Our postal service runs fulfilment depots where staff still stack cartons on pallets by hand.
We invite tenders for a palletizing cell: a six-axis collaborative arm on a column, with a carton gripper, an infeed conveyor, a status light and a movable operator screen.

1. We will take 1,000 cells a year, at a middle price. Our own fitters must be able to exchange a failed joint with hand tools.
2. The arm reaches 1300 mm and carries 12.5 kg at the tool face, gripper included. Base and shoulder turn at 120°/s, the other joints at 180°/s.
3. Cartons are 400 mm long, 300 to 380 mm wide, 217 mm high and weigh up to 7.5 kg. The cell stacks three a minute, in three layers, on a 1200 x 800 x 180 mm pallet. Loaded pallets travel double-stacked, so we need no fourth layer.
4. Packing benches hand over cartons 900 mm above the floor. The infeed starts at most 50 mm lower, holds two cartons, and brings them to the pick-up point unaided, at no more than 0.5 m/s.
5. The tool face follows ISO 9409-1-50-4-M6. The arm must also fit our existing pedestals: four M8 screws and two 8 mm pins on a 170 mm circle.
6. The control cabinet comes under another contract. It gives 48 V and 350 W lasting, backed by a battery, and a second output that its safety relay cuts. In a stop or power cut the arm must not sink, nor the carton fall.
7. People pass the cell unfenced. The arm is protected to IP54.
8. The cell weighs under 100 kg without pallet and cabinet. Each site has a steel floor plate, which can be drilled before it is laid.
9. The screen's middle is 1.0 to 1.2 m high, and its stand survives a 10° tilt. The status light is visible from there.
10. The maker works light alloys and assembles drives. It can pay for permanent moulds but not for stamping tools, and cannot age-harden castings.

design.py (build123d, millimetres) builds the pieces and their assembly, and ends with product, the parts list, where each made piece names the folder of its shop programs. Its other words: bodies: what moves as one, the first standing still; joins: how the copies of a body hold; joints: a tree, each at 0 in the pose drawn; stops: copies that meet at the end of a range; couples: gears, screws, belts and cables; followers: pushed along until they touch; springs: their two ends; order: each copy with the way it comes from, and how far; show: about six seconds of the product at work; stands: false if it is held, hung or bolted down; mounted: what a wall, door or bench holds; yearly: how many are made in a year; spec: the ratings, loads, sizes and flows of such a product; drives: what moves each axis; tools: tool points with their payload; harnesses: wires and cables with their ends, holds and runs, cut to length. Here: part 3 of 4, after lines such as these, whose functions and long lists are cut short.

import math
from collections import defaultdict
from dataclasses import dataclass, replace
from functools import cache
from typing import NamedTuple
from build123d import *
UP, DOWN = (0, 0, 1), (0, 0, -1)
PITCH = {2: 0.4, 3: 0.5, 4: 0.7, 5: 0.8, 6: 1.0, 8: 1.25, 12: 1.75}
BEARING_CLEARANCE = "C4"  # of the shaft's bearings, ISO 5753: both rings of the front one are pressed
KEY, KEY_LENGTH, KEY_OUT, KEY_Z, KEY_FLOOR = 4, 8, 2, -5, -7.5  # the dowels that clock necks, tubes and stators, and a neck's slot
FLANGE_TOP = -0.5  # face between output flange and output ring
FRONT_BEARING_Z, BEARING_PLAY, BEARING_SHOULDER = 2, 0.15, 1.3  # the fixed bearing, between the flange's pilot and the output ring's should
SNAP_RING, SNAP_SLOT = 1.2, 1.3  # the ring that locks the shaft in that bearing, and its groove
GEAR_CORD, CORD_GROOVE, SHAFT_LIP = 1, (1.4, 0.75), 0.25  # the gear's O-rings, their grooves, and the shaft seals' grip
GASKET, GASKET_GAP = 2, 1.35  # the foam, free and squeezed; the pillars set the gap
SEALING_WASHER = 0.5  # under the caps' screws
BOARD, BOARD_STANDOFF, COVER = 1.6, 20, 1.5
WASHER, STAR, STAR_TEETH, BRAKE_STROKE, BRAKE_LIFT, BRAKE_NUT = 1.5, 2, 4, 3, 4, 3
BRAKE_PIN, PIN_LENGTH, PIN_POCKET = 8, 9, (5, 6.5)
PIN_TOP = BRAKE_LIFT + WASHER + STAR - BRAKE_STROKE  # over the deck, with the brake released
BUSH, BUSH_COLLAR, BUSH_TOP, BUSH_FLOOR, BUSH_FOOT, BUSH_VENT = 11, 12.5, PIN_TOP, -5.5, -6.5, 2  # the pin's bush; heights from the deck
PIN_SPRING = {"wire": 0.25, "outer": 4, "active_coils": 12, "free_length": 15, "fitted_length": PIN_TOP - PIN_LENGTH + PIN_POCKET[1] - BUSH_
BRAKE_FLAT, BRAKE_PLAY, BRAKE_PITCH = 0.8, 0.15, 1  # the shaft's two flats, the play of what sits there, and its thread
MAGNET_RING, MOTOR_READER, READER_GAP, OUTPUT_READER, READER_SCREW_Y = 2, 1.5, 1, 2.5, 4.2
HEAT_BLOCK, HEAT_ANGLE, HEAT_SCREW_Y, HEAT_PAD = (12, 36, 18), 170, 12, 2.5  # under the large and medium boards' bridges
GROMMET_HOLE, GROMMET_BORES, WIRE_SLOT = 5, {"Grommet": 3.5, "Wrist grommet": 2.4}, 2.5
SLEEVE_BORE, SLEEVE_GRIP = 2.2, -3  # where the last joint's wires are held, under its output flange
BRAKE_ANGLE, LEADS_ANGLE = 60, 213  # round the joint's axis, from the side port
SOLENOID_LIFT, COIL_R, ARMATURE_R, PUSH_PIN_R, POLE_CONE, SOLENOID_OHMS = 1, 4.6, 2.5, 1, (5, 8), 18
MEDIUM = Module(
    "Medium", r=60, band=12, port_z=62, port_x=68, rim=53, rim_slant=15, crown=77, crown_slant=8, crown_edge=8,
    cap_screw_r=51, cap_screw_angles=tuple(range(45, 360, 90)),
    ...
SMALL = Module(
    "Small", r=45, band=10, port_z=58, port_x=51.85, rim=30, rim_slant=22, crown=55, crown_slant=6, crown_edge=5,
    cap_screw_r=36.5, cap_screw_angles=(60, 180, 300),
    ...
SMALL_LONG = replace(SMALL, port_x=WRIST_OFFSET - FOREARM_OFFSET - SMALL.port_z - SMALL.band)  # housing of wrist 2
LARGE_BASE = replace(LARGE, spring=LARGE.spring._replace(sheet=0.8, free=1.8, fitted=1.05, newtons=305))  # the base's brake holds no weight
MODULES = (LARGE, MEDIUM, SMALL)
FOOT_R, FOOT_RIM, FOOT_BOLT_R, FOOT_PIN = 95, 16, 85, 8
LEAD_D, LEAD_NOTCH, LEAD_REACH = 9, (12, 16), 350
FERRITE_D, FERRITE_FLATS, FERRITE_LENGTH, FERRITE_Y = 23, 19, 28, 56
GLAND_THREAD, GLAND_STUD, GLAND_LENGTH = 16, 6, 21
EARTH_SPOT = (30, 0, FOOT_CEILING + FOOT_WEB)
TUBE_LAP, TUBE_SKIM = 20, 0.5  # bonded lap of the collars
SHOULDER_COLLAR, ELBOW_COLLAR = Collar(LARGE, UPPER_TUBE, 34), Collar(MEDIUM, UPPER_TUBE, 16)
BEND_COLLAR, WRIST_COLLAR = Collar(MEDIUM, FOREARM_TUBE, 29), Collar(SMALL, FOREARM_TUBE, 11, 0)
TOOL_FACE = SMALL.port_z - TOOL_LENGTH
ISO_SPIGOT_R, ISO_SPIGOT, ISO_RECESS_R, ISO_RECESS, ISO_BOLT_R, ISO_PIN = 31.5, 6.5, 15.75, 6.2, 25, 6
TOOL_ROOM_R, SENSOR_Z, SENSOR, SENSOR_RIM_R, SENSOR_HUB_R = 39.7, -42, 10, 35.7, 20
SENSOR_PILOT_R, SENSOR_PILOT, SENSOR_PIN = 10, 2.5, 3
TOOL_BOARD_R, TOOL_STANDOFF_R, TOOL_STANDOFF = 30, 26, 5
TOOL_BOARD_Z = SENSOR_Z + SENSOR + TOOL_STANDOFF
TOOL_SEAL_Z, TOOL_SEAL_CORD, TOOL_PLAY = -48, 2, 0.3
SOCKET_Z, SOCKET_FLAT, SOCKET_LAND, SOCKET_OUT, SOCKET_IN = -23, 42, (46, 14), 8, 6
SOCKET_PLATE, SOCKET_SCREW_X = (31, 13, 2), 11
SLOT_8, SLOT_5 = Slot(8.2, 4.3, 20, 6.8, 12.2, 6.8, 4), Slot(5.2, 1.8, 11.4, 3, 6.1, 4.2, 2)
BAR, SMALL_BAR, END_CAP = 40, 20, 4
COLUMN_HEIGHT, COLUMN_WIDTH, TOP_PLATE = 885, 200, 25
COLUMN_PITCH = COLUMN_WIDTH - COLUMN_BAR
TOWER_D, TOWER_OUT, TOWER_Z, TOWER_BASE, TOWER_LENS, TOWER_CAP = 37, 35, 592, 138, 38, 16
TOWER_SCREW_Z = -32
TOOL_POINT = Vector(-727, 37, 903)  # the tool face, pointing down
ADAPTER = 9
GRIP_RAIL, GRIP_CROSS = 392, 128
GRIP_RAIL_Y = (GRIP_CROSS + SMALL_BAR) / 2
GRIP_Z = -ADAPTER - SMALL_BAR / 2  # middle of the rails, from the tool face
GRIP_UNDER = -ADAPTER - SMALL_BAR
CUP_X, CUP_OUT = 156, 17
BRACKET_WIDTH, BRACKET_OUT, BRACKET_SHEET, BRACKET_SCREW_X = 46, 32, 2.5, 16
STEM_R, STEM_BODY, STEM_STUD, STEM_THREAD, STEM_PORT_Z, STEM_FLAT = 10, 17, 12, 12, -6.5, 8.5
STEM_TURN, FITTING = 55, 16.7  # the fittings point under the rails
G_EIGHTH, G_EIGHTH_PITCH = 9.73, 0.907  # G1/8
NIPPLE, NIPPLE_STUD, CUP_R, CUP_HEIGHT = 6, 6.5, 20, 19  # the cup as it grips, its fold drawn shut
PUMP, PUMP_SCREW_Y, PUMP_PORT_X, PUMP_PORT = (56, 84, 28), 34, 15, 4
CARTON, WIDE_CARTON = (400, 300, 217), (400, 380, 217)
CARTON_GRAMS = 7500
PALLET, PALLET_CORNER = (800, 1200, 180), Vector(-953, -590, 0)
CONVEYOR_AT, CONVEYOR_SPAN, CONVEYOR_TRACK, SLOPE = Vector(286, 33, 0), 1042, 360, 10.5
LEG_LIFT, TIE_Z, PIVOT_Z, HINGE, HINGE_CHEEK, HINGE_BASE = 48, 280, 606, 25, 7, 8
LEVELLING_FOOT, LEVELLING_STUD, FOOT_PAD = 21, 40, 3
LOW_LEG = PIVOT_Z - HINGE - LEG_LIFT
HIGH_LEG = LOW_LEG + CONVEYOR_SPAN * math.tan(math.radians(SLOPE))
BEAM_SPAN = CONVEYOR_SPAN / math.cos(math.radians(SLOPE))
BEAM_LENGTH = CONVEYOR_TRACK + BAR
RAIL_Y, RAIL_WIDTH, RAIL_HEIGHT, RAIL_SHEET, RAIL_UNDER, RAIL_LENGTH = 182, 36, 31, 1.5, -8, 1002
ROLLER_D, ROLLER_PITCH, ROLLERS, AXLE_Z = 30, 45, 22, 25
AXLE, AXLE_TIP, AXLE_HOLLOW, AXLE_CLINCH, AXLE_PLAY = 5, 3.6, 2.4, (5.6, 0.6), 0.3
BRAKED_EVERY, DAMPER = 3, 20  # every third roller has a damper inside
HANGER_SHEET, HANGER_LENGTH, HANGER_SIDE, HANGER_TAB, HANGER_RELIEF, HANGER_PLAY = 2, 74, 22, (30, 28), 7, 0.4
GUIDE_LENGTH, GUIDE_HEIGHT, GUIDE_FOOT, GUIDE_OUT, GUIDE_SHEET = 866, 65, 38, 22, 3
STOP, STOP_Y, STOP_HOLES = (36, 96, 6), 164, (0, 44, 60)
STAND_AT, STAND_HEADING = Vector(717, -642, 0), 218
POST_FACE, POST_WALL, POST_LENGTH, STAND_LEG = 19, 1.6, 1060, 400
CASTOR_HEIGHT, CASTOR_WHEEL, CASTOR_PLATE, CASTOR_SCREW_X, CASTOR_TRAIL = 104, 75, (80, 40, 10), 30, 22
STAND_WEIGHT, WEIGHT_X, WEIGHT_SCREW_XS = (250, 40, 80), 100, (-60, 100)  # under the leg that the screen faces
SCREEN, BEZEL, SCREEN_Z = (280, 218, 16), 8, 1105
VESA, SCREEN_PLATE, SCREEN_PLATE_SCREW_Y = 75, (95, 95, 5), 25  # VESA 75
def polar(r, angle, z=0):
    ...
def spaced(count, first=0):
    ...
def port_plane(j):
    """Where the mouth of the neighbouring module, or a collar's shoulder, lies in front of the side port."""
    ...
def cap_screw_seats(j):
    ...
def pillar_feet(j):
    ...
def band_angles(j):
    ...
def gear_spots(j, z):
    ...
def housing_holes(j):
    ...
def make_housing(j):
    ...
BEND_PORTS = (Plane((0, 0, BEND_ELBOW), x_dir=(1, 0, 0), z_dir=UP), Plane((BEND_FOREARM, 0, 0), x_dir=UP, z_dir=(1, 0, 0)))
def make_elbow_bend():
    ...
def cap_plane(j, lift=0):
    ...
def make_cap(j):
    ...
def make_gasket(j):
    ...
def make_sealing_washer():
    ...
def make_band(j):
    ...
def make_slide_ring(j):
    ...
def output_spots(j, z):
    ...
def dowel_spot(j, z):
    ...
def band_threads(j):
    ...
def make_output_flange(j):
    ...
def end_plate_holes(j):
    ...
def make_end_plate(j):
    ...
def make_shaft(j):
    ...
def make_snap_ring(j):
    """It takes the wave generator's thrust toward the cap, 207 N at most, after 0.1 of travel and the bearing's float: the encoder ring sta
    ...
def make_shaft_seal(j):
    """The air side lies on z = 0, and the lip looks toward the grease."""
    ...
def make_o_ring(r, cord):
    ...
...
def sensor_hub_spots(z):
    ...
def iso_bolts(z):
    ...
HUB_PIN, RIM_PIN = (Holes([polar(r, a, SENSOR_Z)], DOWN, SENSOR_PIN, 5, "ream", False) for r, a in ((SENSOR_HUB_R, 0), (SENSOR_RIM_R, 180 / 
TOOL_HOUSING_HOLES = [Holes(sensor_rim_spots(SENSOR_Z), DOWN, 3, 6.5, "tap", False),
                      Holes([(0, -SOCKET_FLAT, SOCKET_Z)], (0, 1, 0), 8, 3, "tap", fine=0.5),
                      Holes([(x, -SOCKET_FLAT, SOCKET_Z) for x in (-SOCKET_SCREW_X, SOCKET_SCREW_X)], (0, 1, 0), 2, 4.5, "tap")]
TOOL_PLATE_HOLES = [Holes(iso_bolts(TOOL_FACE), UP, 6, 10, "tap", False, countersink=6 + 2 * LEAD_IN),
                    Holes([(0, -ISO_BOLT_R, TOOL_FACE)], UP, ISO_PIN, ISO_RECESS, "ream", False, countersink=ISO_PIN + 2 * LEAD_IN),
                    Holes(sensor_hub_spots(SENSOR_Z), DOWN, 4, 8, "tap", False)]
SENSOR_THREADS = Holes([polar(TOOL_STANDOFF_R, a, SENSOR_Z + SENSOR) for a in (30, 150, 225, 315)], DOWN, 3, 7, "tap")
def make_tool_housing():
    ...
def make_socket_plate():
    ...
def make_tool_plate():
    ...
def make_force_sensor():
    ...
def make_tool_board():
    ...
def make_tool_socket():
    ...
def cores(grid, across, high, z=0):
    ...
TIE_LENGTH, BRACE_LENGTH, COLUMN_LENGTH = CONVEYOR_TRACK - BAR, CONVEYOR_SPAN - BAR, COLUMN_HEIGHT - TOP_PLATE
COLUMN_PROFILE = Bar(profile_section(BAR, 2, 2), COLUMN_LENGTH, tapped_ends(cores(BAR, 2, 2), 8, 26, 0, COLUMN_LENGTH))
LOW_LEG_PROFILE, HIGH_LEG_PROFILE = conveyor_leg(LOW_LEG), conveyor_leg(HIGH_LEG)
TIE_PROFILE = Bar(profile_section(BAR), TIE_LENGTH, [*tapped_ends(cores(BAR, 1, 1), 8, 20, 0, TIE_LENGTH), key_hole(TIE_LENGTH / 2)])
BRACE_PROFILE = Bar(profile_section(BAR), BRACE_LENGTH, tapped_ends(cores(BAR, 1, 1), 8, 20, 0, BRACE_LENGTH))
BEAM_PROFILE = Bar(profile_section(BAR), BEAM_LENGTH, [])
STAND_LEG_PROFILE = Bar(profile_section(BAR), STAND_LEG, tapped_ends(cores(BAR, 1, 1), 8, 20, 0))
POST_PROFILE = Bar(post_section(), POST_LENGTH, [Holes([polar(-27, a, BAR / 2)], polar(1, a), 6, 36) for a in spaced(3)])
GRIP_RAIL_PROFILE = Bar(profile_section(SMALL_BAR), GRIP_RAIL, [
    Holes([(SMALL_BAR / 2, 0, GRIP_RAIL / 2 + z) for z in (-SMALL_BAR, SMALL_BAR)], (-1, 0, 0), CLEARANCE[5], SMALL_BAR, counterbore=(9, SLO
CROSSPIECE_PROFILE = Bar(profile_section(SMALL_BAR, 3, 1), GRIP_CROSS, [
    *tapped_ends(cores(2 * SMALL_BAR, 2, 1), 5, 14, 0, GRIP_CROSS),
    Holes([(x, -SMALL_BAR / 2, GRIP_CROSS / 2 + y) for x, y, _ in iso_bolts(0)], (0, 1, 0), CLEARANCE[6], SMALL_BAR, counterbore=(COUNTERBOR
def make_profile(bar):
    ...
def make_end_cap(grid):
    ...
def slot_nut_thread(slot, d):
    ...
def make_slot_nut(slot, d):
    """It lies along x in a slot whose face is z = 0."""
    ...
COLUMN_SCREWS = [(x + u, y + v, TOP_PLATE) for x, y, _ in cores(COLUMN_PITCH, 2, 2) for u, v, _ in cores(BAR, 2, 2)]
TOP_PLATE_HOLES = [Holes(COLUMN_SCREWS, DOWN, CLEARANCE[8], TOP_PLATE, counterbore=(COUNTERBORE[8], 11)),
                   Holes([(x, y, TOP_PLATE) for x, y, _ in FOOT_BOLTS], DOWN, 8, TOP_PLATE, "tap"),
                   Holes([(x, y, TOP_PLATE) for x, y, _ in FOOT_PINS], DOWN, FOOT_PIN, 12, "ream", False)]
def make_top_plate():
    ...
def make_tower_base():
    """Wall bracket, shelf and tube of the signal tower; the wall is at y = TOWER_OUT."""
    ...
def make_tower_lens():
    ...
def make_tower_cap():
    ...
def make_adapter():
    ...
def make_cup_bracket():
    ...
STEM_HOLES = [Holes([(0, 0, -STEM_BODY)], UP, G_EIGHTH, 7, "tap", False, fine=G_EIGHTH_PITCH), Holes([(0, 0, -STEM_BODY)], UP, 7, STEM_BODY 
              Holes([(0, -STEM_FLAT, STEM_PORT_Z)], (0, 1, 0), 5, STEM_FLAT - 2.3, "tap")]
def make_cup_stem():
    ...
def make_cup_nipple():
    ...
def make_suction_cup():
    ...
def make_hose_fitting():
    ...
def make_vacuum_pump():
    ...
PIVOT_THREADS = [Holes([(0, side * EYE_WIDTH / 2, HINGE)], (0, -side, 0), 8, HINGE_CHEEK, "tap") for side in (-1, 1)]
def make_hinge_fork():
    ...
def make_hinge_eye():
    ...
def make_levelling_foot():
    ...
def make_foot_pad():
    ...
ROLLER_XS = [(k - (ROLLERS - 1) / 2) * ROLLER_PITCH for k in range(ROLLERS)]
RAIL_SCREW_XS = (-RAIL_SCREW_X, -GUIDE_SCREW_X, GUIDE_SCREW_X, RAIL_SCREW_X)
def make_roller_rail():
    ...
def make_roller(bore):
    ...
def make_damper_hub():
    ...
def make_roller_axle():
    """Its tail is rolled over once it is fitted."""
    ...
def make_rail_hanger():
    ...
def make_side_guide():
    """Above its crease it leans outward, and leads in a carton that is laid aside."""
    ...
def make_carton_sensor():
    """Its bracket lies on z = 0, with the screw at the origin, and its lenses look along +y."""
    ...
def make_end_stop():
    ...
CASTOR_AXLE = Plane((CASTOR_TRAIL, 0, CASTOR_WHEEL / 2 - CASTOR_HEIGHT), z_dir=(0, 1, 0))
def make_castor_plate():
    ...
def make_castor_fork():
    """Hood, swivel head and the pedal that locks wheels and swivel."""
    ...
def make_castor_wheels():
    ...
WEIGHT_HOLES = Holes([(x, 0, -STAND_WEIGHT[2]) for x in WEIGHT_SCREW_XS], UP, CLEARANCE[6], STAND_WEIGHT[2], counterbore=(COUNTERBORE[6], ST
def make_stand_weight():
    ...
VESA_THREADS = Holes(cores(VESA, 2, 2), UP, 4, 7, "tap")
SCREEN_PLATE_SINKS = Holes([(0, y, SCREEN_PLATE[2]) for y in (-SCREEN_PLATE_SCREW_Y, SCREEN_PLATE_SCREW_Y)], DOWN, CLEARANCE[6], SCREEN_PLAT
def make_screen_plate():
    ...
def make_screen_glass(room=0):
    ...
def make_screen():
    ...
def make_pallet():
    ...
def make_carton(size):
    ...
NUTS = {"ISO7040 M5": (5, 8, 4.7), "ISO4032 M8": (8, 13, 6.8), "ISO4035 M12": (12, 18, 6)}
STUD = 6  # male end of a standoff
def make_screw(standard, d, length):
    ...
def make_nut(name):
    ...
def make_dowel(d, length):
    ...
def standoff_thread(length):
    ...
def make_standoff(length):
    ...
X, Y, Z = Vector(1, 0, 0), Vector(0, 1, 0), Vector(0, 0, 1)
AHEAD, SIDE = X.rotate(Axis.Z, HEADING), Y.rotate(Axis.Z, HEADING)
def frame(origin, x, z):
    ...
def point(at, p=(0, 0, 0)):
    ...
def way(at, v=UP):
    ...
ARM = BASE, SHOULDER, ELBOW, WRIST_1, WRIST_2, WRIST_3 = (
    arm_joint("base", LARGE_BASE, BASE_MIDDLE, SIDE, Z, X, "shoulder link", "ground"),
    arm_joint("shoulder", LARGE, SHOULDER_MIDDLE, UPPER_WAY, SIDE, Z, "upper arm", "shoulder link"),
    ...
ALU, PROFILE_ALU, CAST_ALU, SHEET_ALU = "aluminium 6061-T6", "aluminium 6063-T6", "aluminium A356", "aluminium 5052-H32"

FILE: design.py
BRIGHT, GREY, BLUE = "aluminium", "#727275 paint", "#7fc4f2 plastic"
PIECES, SHAPES = {}, {}


def threads(*sets):
    return [{"male": False, "d": h.d, "pitch": h.pitch, "from": p, "to": Vector(p) + Vector(h.along) * h.depth}
            for h in sets if h.kind == "tap" for p in h.at]


def stud(d, pitch, start, end):
    return [{"male": True, "d": d, "pitch": pitch, "from": (0, 0, start), "to": (0, 0, end)}]


def made(name, material, finish, make, *sizes, **more):
    PIECES[name] = {"folder": name.lower().replace(" ", "_"), "material": material, "finish": finish, **more}
    SHAPES[name] = make, sizes


def bought(name, sold_as, material, finish, grams, make, *sizes, **more):
    PIECES[name] = {"bought": sold_as, "material": material, "finish": finish, "grams": grams, **more}
    SHAPES[name] = make, sizes


def standard(name, sold_as, make, *sizes, **more):
    PIECES[name] = {"bought": sold_as, **more}
    SHAPES[name] = make, sizes
    return name


def spring_sizes(s):
    return f"{s.outside} x {s.bore} x {s.sheet}, free height {s.free}, {s.newtons} N at {s.fitted}"

class Rating(NamedTuple):
    motor: float  # lasting torque, N m
    rpm: float
    rated: float  # at the joint, N m: the gear's limit for the mean torque, or the motor's through 101 to 1 at 75%
    peak: float  # the controller's limit
    amps: float  # in a phase, at the rated torque
    leads: int  # of a phase, each on a contact of its own


RATINGS = {"Large": Rating(4.8, 2100, 281, 330, 16, 2), "Medium": Rating(2.4, 3100, 140, 150, 12, 2), "Small": Rating(0.5, 3100, 38, 54, 3.5, 1)}
# outer ring, output ring, rollers, flexspline, wave generator, stator, rotor, disc spring, wave washer
GRAMS = {"Large": (1400, 1300, 110, 200, 350, 1050, 420, 12, 1), "Medium": (620, 520, 65, 110, 150, 560, 240, 5, 0.7), "Small": (240, 190, 30, 60, 45, 180, 70, 3, 0.4)}

for j in MODULES:
    n, (outer_g, output_g, rollers_g, spline_g, cam_g, stator_g, rotor_g, spring_g, wave_g) = j.name, GRAMS[j.name]
    gear = f"strain wave reducer, high-torque hat type {j.gear_size}, 101 to 1, with crossed roller output bearing, its lip seal and three O-rings"
    motor = f"frameless torque motor {2 * j.stator_r:g} x {j.stack}, 48 V, {RATINGS[n].motor} N m, {RATINGS[n].rpm} rpm"
    made(f"{n} housing", CAST_ALU, GREY, make_housing, j, threads=threads(*housing_holes(j)))
    made(f"{n} cap", "PC-ABS", BLUE, make_cap, j)
    made(f"{n} gasket", "foam", "black rubber", make_gasket, j)
    made(f"{n} band", "rubber NBR", "black rubber", make_band, j)
    made(f"{n} slide ring", "PTFE", "white plastic", make_slide_ring, j)
    made(f"{n} output flange", "aluminium 7075-T6", BRIGHT, make_output_flange, j, threads=threads(*band_threads(j)))
    made(f"{n} end plate", ALU, BRIGHT, make_end_plate, j)
    made(f"{n} shaft", "alloy steel 42CrMo4", "steel", make_shaft, j, threads=stud(2 * j.brake_seat_r, BRAKE_PITCH, j.magnet_z, j.nut_z - 1.5))
    made(f"{n} wire tube", "phenolic laminate", "black plastic", make_wire_tube, j)
    made(f"{n} brake star", "steel C45", "blackened steel", make_brake_star, j)
    made(f"{n} friction washer", "phosphor bronze", "bronze", make_friction_washer, j)
    made(f"{n} brake nut", ALU, BRIGHT, make_brake_nut, j, threads=threads(*brake_nut_holes(j)))
    made(f"{n} drive board", "FR4", "green", make_drive_board, j)
    made(f"{n} cover plate", SHEET_ALU, BRIGHT, make_cover_plate, j)
    bought(f"{n} outer ring", gear, "bearing steel", "grey steel", outer_g, make_outer_ring, j, threads=threads(reader_threads(j), keeper_threads(j)))
    bought(f"{n} output ring", gear, "bearing steel", "bright steel", output_g, make_output_ring, j, threads=threads(output_threads(j)))
    bought(f"{n} crossed rollers", gear, "bearing steel", "chrome", rollers_g, make_crossed_rollers, j)
    bought(f"{n} flexspline", gear, "alloy steel", "blackened steel", spline_g, make_flexspline, j)
    bought(f"{n} wave generator", gear, "alloy steel", "bright steel", cam_g, make_wave_generator, j)
    bought(f"{n} output seal", gear, "rubber NBR", "black rubber", 2, make_output_seal, j)
    bought(f"{n} rim O-ring", gear, "rubber NBR", "black rubber", 0.3, make_o_ring, j.rim_cord_r, GEAR_CORD)
    bought(f"{n} flange O-ring", gear, "rubber NBR", "black rubber", 0.1, make_o_ring, j.flange_cord_r, GEAR_CORD)
    bought(f"{n} shaft seal", f"rotary shaft seal {j.bearing[1]} x {j.seal[0]} x {j.seal[1]}, type G, springless lip for grease, NBR", "rubber NBR", "black rubber",
           round(j.seal_r / 8, 1), make_shaft_seal, j)
    bought(f"{n} snap ring", f"shaft circlip without lugs SW {j.bearing[1]} x {SNAP_RING}, groove {j.snap_ring[0]} x {SNAP_SLOT}", "spring steel", "blackened steel",
           round(j.shaft_r / 10, 1), make_snap_ring, j, flexible=True)
    bought(f"{n} stator", motor, "electrical steel and copper", "copper", stator_g, make_stator, j)
    bought(f"{n} rotor", motor, "steel and NdFeB", "grey steel", rotor_g, make_rotor, j)
    standard(f"{n} bearing inner ring", f"BEARING {j.bearing[0]}", make_bearing_inner, j, clearance=BEARING_CLEARANCE)
    standard(f"{n} bearing outer ring", f"BEARING {j.bearing[0]}", make_bearing_outer, j, clearance=BEARING_CLEARANCE)
    bought(f"{n} wave washer", f"wave spring washer {spring_sizes(j.wave)}", "spring steel", "blackened steel", wave_g, make_wave_washer, j, flexible=True)
    bought(f"{n} disc spring", f"disc spring DIN 2093 C, {spring_sizes(j.spring)}", "spring steel", "blackened steel", spring_g, make_disc_spring, j)
    bought(f"{n} motor encoder ring", f"absolute magnetic encoder ring {2 * j.magnet_r:g}, axial track", "steel", "dark grey steel", 6, make_magnet_ring, j)
    bought(f"{n} output encoder track", f"absolute magnetic encoder track {2 * j.output_r + 3}", "steel", "dark grey steel", 10, make_output_track, j)
    bought(f"{n} output encoder reader", f"absolute magnetic encoder read head for track {2 * j.output_r + 3}, 19 bit SSI, 3.3 V", "PBT", "black plastic", 2, make_output_reader, j)
    bought(f"{n} tube bush", f"flanged polymer plain bush {j.tube[0]} x {j.tube[0] + 2} x 4", "acetal", "white plastic", round(j.tube[0] / 25, 1), make_tube_bush, j)
bought("Base disc spring", f"disc spring for slip clutches, {spring_sizes(LARGE_BASE.spring)}", "spring steel", "blackened steel", 7.5, make_disc_spring, LARGE_BASE)
made("Long wrist housing", CAST_ALU, GREY, make_housing, SMALL_LONG, threads=threads(*housing_holes(SMALL_LONG)))
SOLENOID = (f"push solenoid, frame 20 x 12 x 11 with two M2 threads, conical pole, captive plunger, leads, {SOLENOID_OHMS} ohm: "
            "1 N at its stroke of 3 on 12 V (8 W for 0.1 s), holds 2 N on 0.7 W")
bought("Brake solenoid", SOLENOID, "steel", "zinc steel", 10, make_solenoid, threads=threads(SOLENOID_THREADS))
bought("Solenoid plunger", SOLENOID, "steel", "steel", 3, make_plunger)
made("Lead tube", "phenolic laminate", "black plastic", make_lead_tube)
made("Brake pin", "alloy steel 42CrMo4", "steel", make_brake_pin)
made("Brake bush", "alloy steel 42CrMo4", "steel", make_brake_bush)
made("Brake spring", "spring steel", "steel", make_brake_spring)
made("Heat block", PROFILE_ALU, BRIGHT, make_heat_block)
bought("Heat pad", f"soft thermal gap pad {HEAT_BLOCK[0]} x {HEAT_BLOCK[1]} x {HEAT_PAD}, 5 W/m K", "silicone", "grey rubber", 3, make_heat_pad)
bought("Motor encoder reader", "absolute magnetic angle sensor, off axis, SMD, 3.3 V, 14 bit SSI, air gap 0.5 to 1.5", "epoxy", "black plastic", 0.2, make_motor_reader)
for name, bore in GROMMET_BORES.items():
    bought(name, f"slit rubber grommet {GROMMET_HOLE} x {bore} x {COVER}", "rubber", "black rubber", 0.2, make_grommet, bore)
bought("Wire sleeve", f"rubber strain relief sleeve with collar, 7 x {SLEEVE_BORE}", "rubber", "black rubber", 0.2, make_wire_sleeve)
bought("Sealing washer", "polyamide washer DIN 433, 3.2 x 6 x 0.5", "PA6", "white plastic", 0.02, make_sealing_washer)
for length in sorted({TOOL_STANDOFF, BOARD_STANDOFF, *(size for j in MODULES for size in (j.cover_standoff, j.pillar))}):
    bought(f"Standoff M3x{length}", f"male-female hexagon standoff M3 x {length} + {STUD}, 5.5 across flats", "brass", "nickel", round(0.2 * length, 1), make_standoff, length,
           threads=threads(standoff_thread(length)) + stud(3, PITCH[3], 0, -STUD))

made("Foot", ALU, BRIGHT, make_foot, threads=threads(*FOOT_HOLES))
made("Gland plate", "stainless steel 304", "stainless steel", make_gland_plate, threads=threads(*GLAND_PLATE_HOLES))
bought("Lead grommet", "slide-in cable grommet 12 x 16 for cable 9", "rubber NBR", "black rubber", 2, make_lead_grommet)
bought("Lead ferrite", f"snap-on ferrite sleeve {FERRITE_D} x {FERRITE_LENGTH} for cable {LEAD_D}", "ferrite", "black plastic", 25, make_lead_ferrite)
made("Elbow bend", CAST_ALU, GREY, make_elbow_bend)
made("Upper arm tube", PROFILE_ALU, BRIGHT, make_upper_tube)
made("Forearm tube", PROFILE_ALU, BRIGHT, make_forearm_tube)
COLLARS = {"Shoulder collar": SHOULDER_COLLAR, "Elbow collar": ELBOW_COLLAR, "Bend collar": BEND_COLLAR, "Wrist collar": WRIST_COLLAR}
for name, collar in COLLARS.items():
    made(name, ALU, BRIGHT, make_collar, collar, threads=threads(*band_threads(collar.module)))
made("Tool housing", ALU, BRIGHT, make_tool_housing, threads=threads(*TOOL_HOUSING_HOLES))
made("Tool plate", ALU, BRIGHT, make_tool_plate, threads=threads(*TOOL_PLATE_HOLES))
made("Socket plate", SHEET_ALU, BRIGHT, make_socket_plate)
made("Tool board", "FR4", "green", make_tool_board)
standard("Tool seal", "ORING 60x2", make_o_ring, 30 + TOOL_SEAL_CORD / 2, TOOL_SEAL_CORD)
bought("Force sensor", "six-axis force and torque sensor, 3.3 V, reads 100 N and 10 N m about a tare of up to 200 N and 25 N m, bears 1000 N and 100 N m",
       "aluminium", BRIGHT, 115, make_force_sensor, threads=threads(SENSOR_THREADS))
bought("Tool socket", "M8 panel connector, 8 pins", "brass", "nickel", 5, make_tool_socket, threads=stud(8, 0.5, 0, -SOCKET_IN))
bought("Cable gland", "brass cable gland M16 x 1.5 with O-ring", "brass", "nickel", 26, make_gland, threads=stud(GLAND_THREAD, 1.5, 0, GLAND_STUD))
bought("Base plug", "M23 power and data plug, 6 pins", "zinc", "#4a4a52 paint", 120, make_base_plug)

BARS = {"Column profile": COLUMN_PROFILE, "Low leg": LOW_LEG_PROFILE, "High leg": HIGH_LEG_PROFILE, "Leg tie": TIE_PROFILE, "Brace": BRACE_PROFILE,
        "Cross beam": BEAM_PROFILE, "Stand leg": STAND_LEG_PROFILE, "Stand post": POST_PROFILE, "Gripper rail": GRIP_RAIL_PROFILE, "Crosspiece": CROSSPIECE_PROFILE}
for name, bar in BARS.items():
    made(name, PROFILE_ALU, BRIGHT, make_profile, bar, threads=threads(*bar.holes))
for grid in (BAR, SMALL_BAR):
    bought(f"End cap {grid}", f"profile end cap {grid} x {grid}", "PA6", "black plastic", grid / 8, make_end_cap, grid)
for slot, d in ((SLOT_8, 6), (SLOT_5, 4)):
    bought(f"Slot nut M{d}", f"slot nut M{d} for slot {slot.mouth:.0f}", "steel", "zinc steel", round(d ** 4 / 110), make_slot_nut, slot, d, threads=threads(slot_nut_thread(slot, d)))
made("Top plate", ALU, BRIGHT, make_top_plate, threads=threads(*TOP_PLATE_HOLES))
TOWER = "LED signal tower 37 mm, 24 V 3 W, three tiers, with wall bracket"
TOWER_COLOURS = {"Green": "#2fd022", "Yellow": "#e8dc22", "Red": "#dc1c18"}
bought("Tower base", TOWER, "PC", "black plastic", 170, make_tower_base)
bought("Tower cap", TOWER, "PC", "dark grey plastic", 10, make_tower_cap)
for colour, code in TOWER_COLOURS.items():
    bought(f"{colour} tier", TOWER, "PC", f"{code} plastic", 25, make_tower_lens)

made("Gripper adapter", ALU, BRIGHT, make_adapter)
made("Cup bracket", SHEET_ALU, "grey anodised aluminium", make_cup_bracket)
made("Cup stem", ALU, "black anodised aluminium", make_cup_stem, threads=threads(*STEM_HOLES) + stud(STEM_STUD, PITCH[STEM_STUD], 0, STEM_THREAD))
# At the 0.7 bar that the vacuum switch waits for, the four cups hold 196 N, and the pump runs on to 224 N. A carton of 7.5 kg is this gripper's limit.
CUP = "bellows suction cup 40 mm, 1.5 folds, G1/8 male with sealing ring, 42 N at 0.6 bar"
bought("Cup nipple", CUP, "brass", "nickel", 12, make_cup_nipple, threads=stud(G_EIGHTH, G_EIGHTH_PITCH, 0, NIPPLE_STUD))
bought("Suction cup", CUP, "silicone", "#3d9140 rubber", 7, make_suction_cup)
bought("Hose fitting", "push-in pneumatic fitting M5 with sealing ring, 4 mm tube, straight", "brass", "nickel", 8, make_hose_fitting, threads=stud(5, PITCH[5], 0, -4))
bought("Vacuum pump", "diaphragm vacuum unit 24 V 14 W, 0.8 bar, with filter, check valve, release valve, vacuum switch, and a flow-stop valve in each of four ports",
       "aluminium", BRIGHT, 240, make_vacuum_pump)

bought("Hinge fork", "profile pivot 40 x 40, fork", "zinc", BRIGHT, 130, make_hinge_fork)
bought("Hinge eye", "profile pivot 40 x 40, eye", "zinc", BRIGHT, 130, make_hinge_eye, threads=threads(*PIVOT_THREADS))
PADDED_FOOT = "levelling foot 40, M8 x 40, with bonded non-slip rubber pad"
bought("Foot pad", PADDED_FOOT, "rubber NBR", "black rubber", 5, make_foot_pad)
bought("Levelling foot", PADDED_FOOT, "steel", "dark grey steel", 32, make_levelling_foot,
       threads=stud(8, PITCH[8], LEVELLING_FOOT, LEVELLING_FOOT + LEVELLING_STUD))
bought("Roller", f"flow rail roller 30 x 32, bore {AXLE + AXLE_PLAY}", "PP", "light grey plastic", 10, make_roller, AXLE + AXLE_PLAY)
BRAKE_ROLLER = "flow rail brake roller 30 x 32 with non-slip tread and silicone damper, 2 N mm s per radian, push-fit hub for axle 5"
bought("Brake roller", BRAKE_ROLLER, "PP", "light grey plastic", 10, make_roller, DAMPER + 0.1)
bought("Damper hub", BRAKE_ROLLER, "acetal", "light grey plastic", 12, make_damper_hub)
bought("Carton sensor", "photoelectric proximity sensor 24 V 20 mA, range 5 to 100, with bracket and cable", "PBT", "black plastic", 35, make_carton_sensor)
made("Roller axle", "cold-heading steel C10C", "zinc steel", make_roller_axle, set=True)
made("Roller rail", "steel DC01", "#45484b paint", make_roller_rail)
made("Side guide", SHEET_ALU, "#45484b paint", make_side_guide)
made("Rail hanger", "galvanised steel DX51D", "zinc steel", make_rail_hanger)
made("End stop", "structural steel S355", "#3a3e44 paint", make_end_stop)

CASTOR = "twin-wheel castor 75 with plate 80 x 40 and total lock, 75 kg"
bought("Castor plate", CASTOR, "zinc", "black paint", 210, make_castor_plate)
bought("Castor fork", CASTOR, "PA6", "black plastic", 110, make_castor_fork)
bought("Castor wheels", CASTOR, "PA6", "black plastic", 140, make_castor_wheels)
made("Stand weight", "mild steel S235", "black paint", make_stand_weight)
made("Screen plate", SHEET_ALU, BRIGHT, make_screen_plate)
TABLET = "13 inch tablet with protected battery and radio, VESA 75"
bought("Screen", TABLET, "aluminium", "#5c5c5e paint", 520, make_screen, threads=threads(VESA_THREADS))
bought("Screen glass", TABLET, "glass", "#f2626f paint", 190, make_screen_glass)
bought("Pallet", "wooden pallet 1200 x 800", "pine", "pine", 25000, make_pallet, prop=True)
bought("Carton", "filled carton 400 x 300", "card", "#c9a574 card", CARTON_GRAMS, make_carton, CARTON, prop=True)
bought("Wide carton", "filled carton 400 x 380", "card", "#c9a574 card", CARTON_GRAMS, make_carton, WIDE_CARTON, prop=True)

# ================================================================ copies, joins and the order of assembly
# Screws in the arm and the gripper go in with thread locker, but for those of the caps, whose PC-ABS it cracks:
# these have a dry nylon patch, and are tightened to 0.15 N m over its drag
PLACES, BODIES, JOINS, FREE_JOINTS, SPRINGS = defaultdict(list), defaultdict(list, ground=[]), [], [], []


def place(piece, body, at):
    PLACES[piece].append(at)
    BODIES[body].append(f"{piece}-{len(PLACES[piece])}")
    return BODIES[body][-1]


def join(one, other, how):
    JOINS.append([one, other, how])


def runs_free(body, on, at):
    """A body that turns all round about the z of `at`."""
    FREE_JOINTS.append({"name": body, "type": "hinge", "on": on, "moves": body, "at": point(at), "axis": way(at)})
    return body


def screw(kind, d, length):
    title = {"ISO4762": "Cap screw", "ISO7380": "Button screw", "ISO10642": "Countersunk screw"}[kind]
    return standard(f"{title} M{d}x{length}", f"{kind} M{d}x{length}", make_screw, kind, d, length)


def dowel(d, length):
    return standard(f"Dowel {d}x{length}", f"ISO2338 {d}x{length}", make_dowel, d, length)


def nut(name, **more):
    return standard(f"Nut {name.split()[1]}", name, make_nut, name, **more)


FLIP = Rot(180, 0, 0)


class Steps(list):
    """Steps of the order. A piece comes in along `side`, in its own coordinates."""

    def add(self, copies, direction, travel):
        self.append({"put": copies, "from": direction, "travel": travel})
        return copies

    def put(self, piece, body, at, side=UP, travel=40):
        return self.add([place(piece, body, at)], way(at, side), travel)[0]

    def put_all(self, piece, body, places, side=UP, travel=40):
        return self.add([place(piece, body, at) for at in places], way(places[0], side), travel)

    def group(self, name, steps, direction, travel):
        self.append({"group": name, "steps": steps})
        self.add([f"@{name}"], direction, travel)


def fit_key(steps, body, at, *seats):
    """Presses a dowel in from +x of `at`, until its outer end lies there."""
    pin = steps.put(dowel(KEY, KEY_LENGTH), body, at * Rot(0, 90, 0) * Pos(0, 0, -KEY_LENGTH), travel=50)
    for seat in seats:
        join(pin, seat, "press")


def fit_bearing(steps, joint, z, body, side):
    """Returns the inner and the outer ring."""
    n, at = joint.module.name, joint.at * Pos(0, 0, z)
    rings = [place(f"{n} bearing inner ring", f"{joint.name} rotor", at), place(f"{n} bearing outer ring", body, at)]
    return steps.add(rings, way(at, side), joint.module.board_z)


def build_shaft(joint, parts):
    """The wave generator and the rear bearing are pressed on while the shaft stands on the anvil."""
    name, j, at, _, fixed, _ = joint
    rotor, steps = f"{name} rotor", Steps()
    shaft = parts["shaft"] = steps.put(f"{j.name} shaft", rotor, at)
    parts["wave generator"] = steps.put(f"{j.name} wave generator", rotor, at, DOWN)
    join(shaft, parts["wave generator"], "press")
    inner, _ = fit_bearing(steps, joint, j.rear_bearing_z, fixed, UP)
    join(inner, shaft, "press")
    return steps


def build_gear(joint, parts):
    """The reducer with shaft, bearings, end plate, rear seal, rotor and output encoder. It comes as a matched set of three: the rings in their
    bearing, the flexspline and the wave generator. Dowel and front bearing are pressed in first, while the output ring's back lies on the anvil;
    the shaft goes in against a sleeve under that bearing's inner ring."""
    name, j, at, out, fixed, output = joint
    n, rotor, steps = j.name, f"{name} rotor", Steps()
    for piece, body, where in (("output ring", output, out), ("outer ring", fixed, at), ("crossed rollers", fixed, at), ("output seal", fixed, at)):
        parts[piece] = place(f"{n} {piece}", body, where)
    sunk = CORD_GROOVE[1] - GEAR_CORD / 2
    cords = [place(f"{n} rim O-ring", fixed, at * Pos(0, 0, z - sunk)) for z in (j.gear_end, j.plate_z)]
    steps.add([*parts.values(), cords[0], place(f"{n} flange O-ring", output, out * Pos(0, 0, FLANGE_TOP + sunk))], way(at), 40)
    join(steps.put(dowel(j.screw, 10), output, out * Pos(*dowel_spot(j, FLANGE_TOP - 5.5)), DOWN), parts["output ring"], "press")
    inner, outer = fit_bearing(steps, joint, FRONT_BEARING_Z, output, DOWN)
    join(outer, parts["output ring"], "press")
    parts["flexspline"], _ = steps.add([place(f"{n} flexspline", fixed, at), cords[1]], way(at), 40)
    steps.group(f"{name} shaft", build_shaft(joint, parts), way(at), j.floor_top)
    shaft = parts["shaft"]
    join(inner, shaft, "press")
    steps.put(f"{n} wave washer", fixed, at * Pos(0, 0, j.rear_bearing_z + j.bearing[3]), travel=j.board_z)
    plate = steps.put(f"{n} end plate", fixed, at, travel=j.board_z)
    keepers = end_plate_holes(j)[-1]
    steps.put_all(screw("ISO4762", 2, 12), fixed, [at * Pos(x, y, z - keepers.counterbore[1]) for x, y, z in keepers.at])
    join(steps.put(f"{n} shaft seal", fixed, at * Pos(0, 0, j.seal_top) * FLIP, DOWN, j.board_z), plate, "press")
    join(steps.put(f"{n} snap ring", rotor, at, DOWN), shaft, "snap")
    parts["rotor"] = steps.put(f"{n} rotor", rotor, at, travel=j.board_z)
    join(parts["rotor"], shaft, "glue")
    join(steps.put(f"{n} output encoder track", output, out, DOWN), parts["output ring"], "glue")
    parts["reader"] = steps.put(f"{n} output encoder reader", fixed, at * Rot(0, 0, j.reader_angle) * Pos(0, 0, j.gear_z), DOWN)
    steps.put_all(screw("ISO4762", 2, 6), fixed, [at * Pos(x, y, z - OUTPUT_READER) * FLIP for x, y, z in reader_threads(j).at])
    return steps


def build_flange(joint, parts):
    _, j, _, out, _, output = joint
    steps = Steps()
    parts["flange"] = steps.put(f"{j.name} output flange", output, out)
    join(steps.put(f"{j.name} shaft seal", output, out * Pos(0, 0, -j.seal[1])), parts["flange"], "press")
    return steps


def build_cover(joint, parts):
    name, j, at, _, fixed, _ = joint
    steps, solenoid = Steps(), at * j.solenoid_at
    steps.put(f"{j.name} cover plate", fixed, at * Pos(0, 0, j.cover_z))
    unit = [place("Brake solenoid", fixed, solenoid), place("Solenoid plunger", f"{name} plunger", solenoid)]
    parts["solenoid"], parts["plunger"] = steps.add(unit, way(solenoid, (1, 0, 0)), 40)
    steps.put_all(screw("ISO4762", 2, 3), fixed, [solenoid * Pos(x - COVER, y, z) * Rot(0, -90, 0) for x, y, z in SOLENOID_THREADS.at])
    return steps


def build_board(joint, parts):
    _, j, at, _, fixed, _ = joint
    steps = Steps()
    parts["board"] = steps.put(f"{j.name} drive board", fixed, at * Pos(0, 0, j.board_z))
    join(steps.put("Motor encoder reader", fixed, at * Pos(2.5 - j.magnet_r, 0, j.board_z), DOWN), parts["board"], "solder")
    join(steps.put(f"{j.name} tube bush", fixed, at * Pos(0, 0, j.board_top)), parts["board"], "press")
    return steps


def fit_brake(steps, joint, parts, reach):
    name, j, at, _, fixed, _ = joint
    n, rotor, bush = j.name, f"{name} rotor", at * Pos(*polar(j.pin_r, BRAKE_ANGLE, j.deck_top))
    join(steps.put("Brake bush", fixed, bush, travel=reach), parts["housing"], "press")
    floor = bush * Pos(0, 0, BUSH_FLOOR)
    SPRINGS.append({"copy": steps.put("Brake spring", fixed, floor, travel=reach), "from": [fixed, point(floor)],
                    "to": [f"{name} brake pin", point(floor, (0, 0, PIN_SPRING["fitted_length"]))]})
    parts["pin"] = steps.put("Brake pin", f"{name} brake pin", bush * Pos(0, 0, PIN_TOP - PIN_LENGTH), travel=reach)
    z = j.brake_z
    for piece, thick in (("friction washer", WASHER), ("brake star", STAR), ("friction washer", WASHER)):
        parts[piece] = steps.put(f"{n} {piece}", f"{name} brake star" if piece == "brake star" else rotor, at * Pos(0, 0, z), travel=reach)
        z += thick
    steps.put("Base disc spring" if j is LARGE_BASE else f"{n} disc spring", rotor, at * Pos(0, 0, z), travel=reach)
    join(steps.put(f"{n} brake nut", rotor, at * Pos(0, 0, j.nut_z), travel=reach), parts["shaft"], "glue")  # thread locker

def build_module(joint):
    """One joint, complete but for its grommets and its cap."""
    name, j, at, out, fixed, output = joint
    n, rotor, steps, parts, reach = j.name, f"{name} rotor", Steps(), PARTS[name], j.r + 20
    parts_of_gear = build_gear(joint, parts)
    parts["housing"] = steps.put("Long wrist housing" if j is SMALL_LONG else f"{n} housing", fixed, at)
    fit_key(steps, fixed, at * Pos(j.stator_r - 1 + KEY_LENGTH, 0, j.stator_key_z), parts["housing"])
    parts["stator"] = steps.put(f"{n} stator", fixed, at, DOWN, j.deck_top)
    join(parts["stator"], parts["housing"], "glue")
    steps.group(f"{name} gear", parts_of_gear, way(at, DOWN), j.cover_z)
    steps.put_all(screw("ISO4762", j.screw, j.gear_screw), fixed, [at * Pos(*p) * FLIP for p in gear_spots(j, j.gear_z)], travel=j.gear_screw + 15)
    steps.group(f"{name} flange", build_flange(joint, parts), way(out, DOWN), 40)
    flange = parts["flange"]
    steps.put_all(screw("ISO4762", j.screw, j.output_screw), output, [out * Pos(*p) * FLIP for p in output_spots(j, j.screw + 0.5 - j.band)])
    steps.put(f"{n} slide ring", output, out, DOWN)  # captive behind the flange's dowel
    fit_key(steps, output, out * Pos(j.flange_r + KEY_OUT, 0, KEY_Z), flange)
    join(steps.put(f"{n} wire tube", output, out, travel=j.port_z + j.crown + 10), flange, "glue")
    if joint is WRIST_3:
        join(steps.put("Wire sleeve", output, out * Pos(0, 0, j.flange_web), DOWN), flange, "glue")
    if j.wrist:
        join(steps.put("Lead tube", fixed, at * Pos(*polar(j.leads_r, LEADS_ANGLE, j.deck_top)), travel=reach), parts["housing"], "glue")
    fit_brake(steps, joint, parts, reach)
    join(steps.put(f"{n} motor encoder ring", rotor, at, travel=reach), parts["shaft"], "glue")
    if j.cooled:
        block_at = at * j.heat_block_at
        block = steps.put("Heat block", fixed, block_at, travel=reach)
        steps.put_all(screw("ISO4762", 3, 12), fixed, [block_at * Pos(x, y, z - HEAT_BLOCK_HOLES.counterbore[1]) for x, y, z in HEAT_BLOCK_HOLES.at], travel=reach)
        join(steps.put("Heat pad", fixed, block_at * Pos(0, 0, HEAT_BLOCK[2]), travel=reach), block, "glue")
    posts = [at * Rot(0, 0, a) * Pos(j.standoff_r, 0, 0) for a in spaced(3)]
    steps.put_all(f"Standoff M3x{BOARD_STANDOFF}", fixed, [p * Pos(0, 0, j.deck_top) for p in posts], travel=reach)
    steps.group(f"{name} board", build_board(joint, parts), way(at), reach)
    steps.put_all(f"Standoff M3x{j.cover_standoff}", fixed, [p * Pos(0, 0, j.board_top) for p in posts], travel=reach)
    steps.group(f"{name} cover", build_cover(joint, parts), way(at), reach)
    parts["cover screw"], *_ = steps.put_all(screw("ISO7380", 3, 6), fixed, [p * Pos(0, 0, j.cover_z + COVER) for p in posts], travel=reach)
    steps.put_all(f"Standoff M3x{j.pillar}", fixed, [at * Pos(p) * Rot(0, 0, a) for p, a in zip(pillar_feet(j), j.cap_screw_angles)], travel=reach)
    return steps


def close_port(steps, j, body, at):
    """The radial screws of a neck, and the band that is stretched over them."""
    for angle in band_angles(j):
        head = at * Rot(0, 0, angle) * Pos(j.neck_r - 0.25, 0, j.band_screw_z) * Rot(0, 90, 0)
        steps.put(screw("ISO10642", j.screw, 2 * j.screw + 2), body, head, travel=25)
    steps.append({"put": [place(f"{j.name} band", body, at)], "in_place": "opened"})  # a closed ring, stretched over the limb


def side_port(joint):
    return joint.at * port_plane(joint.module).location


def mount_by_output(steps, joint, title, limb):
    """A limb that begins with this joint, whose output goes into the port that is there."""
    steps.group(title, limb, way(joint.at), 40)
    close_port(steps, joint.module, joint.output_body, joint.out)


def mount_by_port(joint):
    """A module whose side port goes over the collar or output that is there."""
    ORDER.group(f"{joint.name} module", build_module(joint), way(side_port(joint), DOWN), 40)
    close_port(ORDER, joint.module, joint.housing_body, side_port(joint))


def mount_tube(limb, piece, body, first, start, second, end):
    steps = Steps()
    tube = steps.put(piece, body, start * Pos(0, 0, COLLARS[first].flare))
    for collar_name, at in ((first, start), (second, end)):
        j, size, flare, angle = COLLARS[collar_name]
        collar = steps.put(collar_name, body, at, DOWN)
        join(collar, tube, "glue")
        fit_key(steps, body, at * Rot(0, 0, angle) * Pos(size.r, 0, flare + TUBE_LAP / 2), collar, tube)
        fit_key(steps, body, at * Pos(j.flange_r + KEY_OUT, 0, KEY_Z), collar)
    limb.group(f"{body} tube", steps, way(start), 40)
    close_port(limb, COLLARS[first].module, body, start)


def cap_profile(steps, grid, body, profile, *ends):
    for at in ends:
        join(steps.put(f"End cap {grid}", body, at), profile, "press")


def build_column():
    profiles = ORDER.put_all("Column profile", "ground", [Pos(*p) for p in cores(COLUMN_PITCH, 2, 2)])
    slots = [TOWER_AT * frame((x, TOWER_OUT, TOWER_SCREW_Z), Z, -Y) for x in (-BAR / 2, BAR / 2)]
    ORDER.put_all("Slot nut M6", "ground", slots, (1, 0, 0), COLUMN_HEIGHT - TOWER_Z + 40)
    tiers = [place(f"{c} tier", "ground", TOWER_AT * Pos(0, 0, TOWER_BASE + k * TOWER_LENS)) for k, c in enumerate(TOWER_COLOURS)]
    top = place("Tower cap", "ground", TOWER_AT * Pos(0, 0, TOWER_BASE + len(tiers) * TOWER_LENS))
    ORDER.add([place("Tower base", "ground", TOWER_AT), *tiers, top], -Y, 40)
    ORDER.put_all(screw("ISO7380", 6, 16), "ground", [at * Pos(0, 0, 6) for at in slots])
    plate = ORDER.put("Top plate", "ground", Pos(0, 0, COLUMN_LENGTH))
    seat = COLUMN_HEIGHT - TOP_PLATE_HOLES[0].counterbore[1]
    ORDER.put_all(screw("ISO4762", 8, 35), "ground", [Pos(x, y, seat) for x, y, _ in COLUMN_SCREWS], travel=60)
    for pin in ORDER.put_all(dowel(FOOT_PIN, 20), "ground", [Pos(x, y, COLUMN_HEIGHT - 12) for x, y, _ in FOOT_PINS]):
        join(pin, plate, "press")
    return profiles


def build_tool_flange():
    steps, at, back = Steps(), WRIST_3.out, SENSOR_Z + SENSOR
    plate = steps.put("Tool plate", "tool", at)
    join(steps.put(dowel(ISO_PIN, 14), "tool", at * Pos(0, -ISO_BOLT_R, TOOL_FACE - ADAPTER + 0.5), DOWN), plate, "press")  # clocks the gripper
    steps.put("Tool seal", "tool", at * Pos(0, 0, TOOL_SEAL_Z))
    housing = steps.put("Tool housing", "tool", at)
    for hole, seat in ((HUB_PIN, plate), (RIM_PIN, housing)):
        join(steps.put(dowel(SENSOR_PIN, 10), "tool", at * Pos(*hole.at[0]) * Pos(0, 0, -hole.depth), travel=50), seat, "press")
    steps.put("Force sensor", "tool", at, travel=50)
    steps.put_all(screw("ISO4762", 4, 12), "tool", [at * Pos(*p) for p in sensor_hub_spots(back - 4.5)], travel=50)
    steps.put_all(screw("ISO4762", 3, 12), "tool", [at * Pos(*p) for p in sensor_rim_spots(back - 3.5)], travel=50)
    steps.put_all(f"Standoff M3x{TOOL_STANDOFF}", "tool", [at * Pos(*p) for p in SENSOR_THREADS.at])
    steps.put("Tool board", "tool", at * Pos(0, 0, TOOL_BOARD_Z))
    steps.put_all(screw("ISO7380", 3, 5), "tool", [at * Pos(x, y, TOOL_BOARD_Z + BOARD) for x, y, _ in SENSOR_THREADS.at])
    steps.put("Socket plate", "tool", SOCKET_AT * Pos(0, 0, -SOCKET_PLATE[2]))
    steps.put_all(screw("ISO4762", 2, 6), "tool", [SOCKET_AT * Pos(x, 0, 0) for x in (-SOCKET_SCREW_X, SOCKET_SCREW_X)])
    steps.put("Tool socket", "tool", SOCKET_AT)
    return steps


def build_arm():
    steps = Steps()
    steps.put("Foot", "ground", FOOT_AT)
    steps.put("Gland plate", "ground", GLAND_AT, DOWN, 90)
    steps.put_all(screw("ISO7380", 4, 10), "ground", [GLAND_AT * Pos(*p) * FLIP for p in GLAND_SCREWS], travel=90)
    steps.put("Cable gland", "ground", GLAND_AT, DOWN, 90)
    PARTS["foot"]["earth screw"] = steps.put(screw("ISO7380", 4, 8), "ground", FOOT_AT * Pos(*EARTH_SPOT))
    join(steps.put("Lead ferrite", "ground", FERRITE_AT, (0, 1, 0)), "Top plate-1", "rests")
    steps.put("Lead grommet", "ground", FOOT_AT, DOWN)
    ORDER.group("foot", steps, Z, 30)
    ORDER.put_all(screw("ISO4762", 8, 35), "ground", [FOOT_AT * Pos(x, y, FOOT_RIM) for x, y, _ in FOOT_BOLTS], travel=120)
    ORDER.put("Base plug", "ground", PLUG_AT)
    lower, upper, forearm = build_module(BASE), build_module(SHOULDER), Steps()
    mount_tube(upper, "Upper arm tube", "upper arm", "Shoulder collar", side_port(SHOULDER), "Elbow collar", side_port(ELBOW))
    mount_by_output(lower, SHOULDER, "shoulder and upper arm", upper)
    mount_by_output(ORDER, BASE, "base and shoulder", lower)
    mount_by_port(ELBOW)
    forearm.put("Elbow bend", "forearm", BEND_AT)
    mount_tube(forearm, "Forearm tube", "forearm", "Bend collar", BEND_AT * BEND_PORTS[1].location, "Wrist collar", side_port(WRIST_1))
    ORDER.group("bend and forearm", forearm, -SIDE, 40)
    close_port(ORDER, MEDIUM, "forearm", ELBOW.out)
    for joint in (WRIST_1, WRIST_2, WRIST_3):
        mount_by_port(joint)
    ORDER.group("tool flange", build_tool_flange(), -Z, 40)
    close_port(ORDER, SMALL, "tool", WRIST_3.out)
    for name, j, at, _, body, _ in ARM:
        steps, seats = Steps(), [at * Pos(x, 0, j.cover_z) for x in (0, j.port_grommet_x)]
        # with all plugs in, the wires go one by one through the cover plate's slots, and the slit grommets round them
        PARTS[name]["grommet"], PARTS[name]["port grommet"] = ORDER.put_all("Wrist grommet" if j.wrist else "Grommet", body, seats)
        join(steps.put(f"{j.name} cap", body, at), steps.put(f"{j.name} gasket", body, at * cap_plane(j).offset(-GASKET).location, DOWN), "glue")  # self-adhesive foam
        ORDER.group(f"{name} cap", steps, way(at), 60)
        ORDER.put_all("Sealing washer", body, [at * Pos(p) for p in cap_screw_seats(j)])
        ORDER.put_all(screw("ISO7380", 3, 8), body, [at * Pos(p + Z * SEALING_WASHER) for p in cap_screw_seats(j)])


def build_gripper():
    """Returns the hose fittings and their places."""
    at, steps, fittings = Pos(TOOL_POINT), Steps(), []
    steps.put("Crosspiece", "tool", at * frame((0, GRIP_CROSS / 2, GRIP_Z), X, -Y))
    pump_slots = [at * Rot(0, 0, turn) * frame((0, PUMP_SCREW_Y, GRIP_UNDER), Y, -Z) for turn in (0, 180)]
    for slot_at in pump_slots:
        steps.put("Slot nut M4", "tool", slot_at, (1, 0, 0))
    for side in (at, at * Rot(0, 0, 180)):
        start, face = side * frame((-GRIP_RAIL / 2, GRIP_RAIL_Y, GRIP_Z), Y, X), GRIP_RAIL_Y + SMALL_BAR / 2
        rail = steps.put("Gripper rail", "tool", start, (1, 0, 0))
        holes = GRIP_RAIL_PROFILE.holes[0]
        steps.put_all(screw("ISO4762", 5, 25), "tool", [start * Pos(*p) * Rot(0, 90, 0) * Pos(0, 0, -holes.counterbore[1]) for p in holes.at])
        for end in (-1, 1):
            slots = [side * frame((end * CUP_X + x, face, GRIP_Z), X * end, Y) for x in (-BRACKET_SCREW_X, BRACKET_SCREW_X)]
            steps.put_all("Slot nut M4", "tool", slots, (1, 0, 0), 70)
            steps.put("Cup bracket", "tool", side * Pos(end * CUP_X, face, GRIP_UNDER), (0, 1, 0))
            steps.put_all(screw("ISO7380", 4, 8), "tool", [s * Pos(0, 0, BRACKET_SHEET) for s in slots])
            stem = side * Pos(end * CUP_X, face + CUP_OUT, GRIP_UNDER)
            aimed = stem * Rot(0, 0, -end * STEM_TURN)
            steps.put("Cup stem", "tool", aimed, DOWN)
            steps.put(nut("ISO4035 M12", finish="blackened steel"), "tool", stem * Pos(0, 0, BRACKET_SHEET))
            steps.add([place(piece, "tool", stem * Pos(0, 0, z - STEM_BODY)) for piece, z in (("Cup nipple", 0), ("Suction cup", -NIPPLE))], -Z, 40)
            port = aimed * frame((0, -STEM_FLAT, STEM_PORT_Z), X, -Y)
            fittings.append((steps.put("Hose fitting", "tool", port, travel=20), port))
        cap_profile(steps, SMALL_BAR, "tool", rail, start * FLIP, start * Pos(0, 0, GRIP_RAIL))
    ORDER.put("Gripper adapter", "tool", at, DOWN)
    ORDER.group("gripper", steps, -Z, 40)
    ORDER.put_all(screw("ISO4762", 6, 30), "tool", [at * Pos(*p) * FLIP for p in iso_bolts(GRIP_UNDER + CROSSPIECE_PROFILE.holes[-1].counterbore[1])])
    ORDER.put("Vacuum pump", "tool", PUMP_AT, DOWN)
    ORDER.put_all(screw("ISO7380", 4, 8), "tool", [s * Pos(0, 0, 3) for s in pump_slots])
    return fittings


def with_core_screws(piece, at, *ends):
    """A profile with button screws in its ends, whose heads slide into the slots of its neighbours."""
    steps = Steps()
    profile = steps.put(piece, "ground", at)
    for z in ends:
        steps.put(screw("ISO7380", 8, 20), "ground", at * (Pos(0, 0, z) if z else FLIP) * Pos(0, 0, SLOT_8.lip))
    return profile, steps


def build_beam(at, stops):
    """A cross beam with its pivots and rail hangers; +x of `at` looks along the rails."""
    steps, start = Steps(), at * frame((0, -BEAM_LENGTH / 2, 0), X, Y)
    beam = steps.put("Cross beam", "ground", start)
    if stops:
        steps.put("Slot nut M6", "ground", CARTON_SENSOR_AT, (1, 0, 0), BEAM_LENGTH / 2)
        steps.put("Carton sensor", "ground", CARTON_SENSOR_AT)
        steps.put(screw("ISO7380", 6, 12), "ground", CARTON_SENSOR_AT * Pos(0, 0, 2))
    for side in (-1, 1):
        under = at * frame((0, side * CONVEYOR_TRACK / 2, -BAR / 2), Y * side, -Z)
        inner = at * frame((BAR / 2, side * RAIL_Y, 0), Y * side, X)
        outer = at * frame((-BAR / 2, side * STOP_Y, 0), Y * side, -X)
        fitted = [(under, "Hinge eye", under * Rot(0, 0, 90), HINGE_BASE, 16),
                  (inner, "Rail hanger", at * Pos(BAR / 2, side * RAIL_Y, RAIL_UNDER - HANGER_SHEET), HANGER_SHEET, 12),
                  (outer, "End stop", at * frame((-BAR / 2, side * STOP_Y, 0), -Y, -X), STOP[2], 16)]
        for slot_at, piece, where, thick, length in fitted[:2 + stops]:
            steps.put("Slot nut M6", "ground", slot_at, (1, 0, 0), 60)
            steps.add([place(piece, "ground", where)], way(slot_at), 40)
            steps.put(screw("ISO7380", 6, length), "ground", slot_at * Pos(0, 0, thick), travel=100)
    cap_profile(steps, BAR, "ground", beam, start * FLIP, start * Pos(0, 0, BEAM_LENGTH))
    return steps


def build_conveyor():
    at, sides = Pos(CONVEYOR_AT), (-CONVEYOR_TRACK / 2, CONVEYOR_TRACK / 2)
    tops, (_, lower_frame) = [], with_core_screws("Brace", at * frame((BAR / 2, 0, TIE_Z), Y, X), 0, BRACE_LENGTH)
    for piece, x, length in (("Low leg", 0, LOW_LEG), ("High leg", CONVEYOR_SPAN, HIGH_LEG)):
        legs = [at * Pos(x, y, 0) for y in sides]
        for leg in legs:
            ORDER.add([place(part, "ground", leg) for part in ("Foot pad", "Levelling foot")], Z, 40)
        ORDER.put_all(nut("ISO4032 M8"), "ground", [leg * Pos(0, 0, LEG_LIFT - NUTS["ISO4032 M8"][2]) for leg in legs])
        ORDER.put_all(piece, "ground", [leg * Pos(0, 0, LEG_LIFT) * Rot(0, 0, 90) for leg in legs])
        _, steps = with_core_screws("Leg tie", at * frame((x, -TIE_LENGTH / 2, TIE_Z), X, Y), 0, TIE_LENGTH)
        lower_frame.group(f"{piece.lower()} tie", steps, Y, TIE_LENGTH)
        tops += [leg * Pos(0, 0, LEG_LIFT + length) for leg in legs]
    ORDER.group("lower frame", lower_frame, Z, HIGH_LEG)
    ORDER.put_all("Hinge fork", "ground", tops)
    ORDER.put_all(screw("ISO7380", 8, 20), "ground", [top * Pos(0, 0, HINGE_BASE) for top in tops], travel=60)
    for title, beam, stops in (("low beam", LOW_BEAM_AT, True), ("high beam", LOW_BEAM_AT * Pos(BEAM_SPAN, 0, 0) * Rot(0, 0, 180), False)):
        ORDER.group(title, build_beam(beam, stops), Z, 60)
        for y in sides:
            for face in (-1, 1):  # these screws clamp the pivot at the slope
                ORDER.put(screw("ISO10642", 8, 16), "ground", beam * frame((0, y + face * BAR / 2, -HINGE - BAR / 2), X, Y * face))
    for title, turn in (("near rail", 0), ("far rail", 180)):
        steps, rail = Steps(), LOW_BEAM_AT * Pos(BEAM_SPAN / 2, 0, RAIL_UNDER) * Rot(0, 0, turn) * Pos(0, -RAIL_Y, 0)
        channel = steps.put("Roller rail", "ground", rail)
        for k, x in enumerate(ROLLER_XS):
            axle_at, braked = rail * frame((x, 0, AXLE_Z), X, Y), k % BRAKED_EVERY == 0
            roller = place("Brake roller" if braked else "Roller", runs_free(f"{title} roller {k + 1}", "ground", axle_at), axle_at)
            hubs = [place("Damper hub", "ground", axle_at)] if braked else []
            steps.add([roller, *hubs], way(rail), 40)
            axle = steps.put("Roller axle", "ground", axle_at * Pos(0, 0, RAIL_WIDTH / 2), travel=50)
            join(axle, channel, "stake")
            for hub in hubs:
                join(axle, hub, "press")
        ORDER.group(title, steps, way(rail), 60)
        ORDER.put("Side guide", "ground", rail * Pos(0, -GUIDE_OUT, -GUIDE_SHEET), (0, -1, 0), 50)
        ORDER.put_all(screw("ISO7380", 5, 12), "ground", [rail * Pos(x, 0, RAIL_SHEET) for x in RAIL_SCREW_XS], travel=80)
        sheets = (HANGER_SHEET, GUIDE_SHEET, GUIDE_SHEET, HANGER_SHEET)
        ORDER.put_all(nut("ISO7040 M5"), "ground", [rail * Pos(x, 0, -sheet) * FLIP for x, sheet in zip(RAIL_SCREW_XS, sheets)])
    ORDER.put("Wide carton", "ground", LOW_BEAM_AT * Pos((WIDE_CARTON[0] - BAR) / 2, 0, RAIL_UNDER + AXLE_Z + ROLLER_D / 2), travel=60)


def build_stand():
    stand, at = Steps(), Pos(STAND_AT) * Rot(0, 0, STAND_HEADING) * Pos(0, 0, CASTOR_HEIGHT)
    stand.put("Stand post", "ground", at)
    for angle, swivel in zip(spaced(3), CASTOR_SWIVELS):
        leg_at = at * Rot(0, 0, angle)
        start = leg_at * frame((POST_FACE, 0, BAR / 2), Y, X)
        leg, steps = with_core_screws("Stand leg", start, 0)
        if angle == 0:
            steps.put_all("Slot nut M6", "ground", [at * Pos(WEIGHT_X + x, 0, 0) * FLIP for x in WEIGHT_SCREW_XS], (1, 0, 0), STAND_LEG + 10)
        plate = leg_at * Pos(POST_FACE + STAND_LEG - CASTOR_PLATE[0] / 2, 0, 0)
        slots = [plate * Pos(x, 0, 0) * FLIP for x in (-CASTOR_SCREW_X, CASTOR_SCREW_X)]
        steps.put_all("Slot nut M6", "ground", slots, (1, 0, 0), 100)
        castor = plate * Rot(0, 0, swivel)
        fork = runs_free(f"castor at {angle:g}", "ground", castor * Pos(0, 0, -25))
        wheels = runs_free(f"castor wheels at {angle:g}", fork, castor * CASTOR_AXLE.location)
        steps.add([place(piece, body, castor) for piece, body in (("Castor plate", "ground"), ("Castor fork", fork), ("Castor wheels", wheels))], -Z, 40)
        steps.put_all(screw("ISO7380", 6, 12), "ground", [s * Pos(0, 0, 3) for s in slots], travel=20)
        cap_profile(steps, BAR, "ground", leg, start * Pos(0, 0, STAND_LEG))
        stand.group(f"stand leg at {angle:g}", steps, Z, POST_LENGTH + CASTOR_HEIGHT + 10)
    weight = at * Pos(WEIGHT_X, 0, 0)
    stand.put("Stand weight", "ground", weight, DOWN)
    stand.put_all(screw("ISO4762", 6, 30), "ground", [weight * Pos(x, y, z + WEIGHT_HOLES.counterbore[1]) * FLIP for x, y, z in WEIGHT_HOLES.at], travel=100)
    face = at * frame((POST_FACE, 0, SCREEN_Z - CASTOR_HEIGHT), Y, X)
    slots = [face * Pos(x, y, 0) * Rot(0, 0, 90) for x, y, _ in SCREEN_PLATE_SINKS.at]
    stand.put_all("Slot nut M6", "ground", slots, (1, 0, 0), 120)
    stand.put("Screen plate", "ground", face)
    stand.put_all(screw("ISO10642", 6, 16), "ground", [s * Pos(0, 0, SCREEN_PLATE[2] - 0.08) for s in slots])
    join(*stand.add([place(piece, "ground", face * Pos(0, 0, SCREEN_PLATE[2])) for piece in ("Screen", "Screen glass")], way(face), 40), "glue")
    stand.put_all(screw("ISO4762", 4, 10), "ground", [face * Pos(*p) * FLIP for p in VESA_THREADS.at])
    ORDER.group("screen stand", stand, Z, 40)


def lay_out_load():
    ORDER.put("Pallet", "ground", Pos(PALLET_CORNER), (-1, 0, 0))
    row = PALLET[1] - CARTON[1] / 2 - 20
    for x in (CARTON[0] / 2 - 1, 1.5 * CARTON[0] + 1):
        join(ORDER.put("Carton", "ground", Pos(PALLET_CORNER) * Pos(x, row, PALLET[2])), "Pallet-1", "rests")
    ORDER.put("Carton", "tool", Pos(TOOL_POINT) * Pos(0, 0, CUP_LIP - CARTON[2]), DOWN)


CASTOR_SWIVELS = (0, 0, 180)
CUP_LIP = GRIP_UNDER - STEM_BODY - NIPPLE - CUP_HEIGHT
FOOT_AT = Pos(0, 0, COLUMN_HEIGHT)
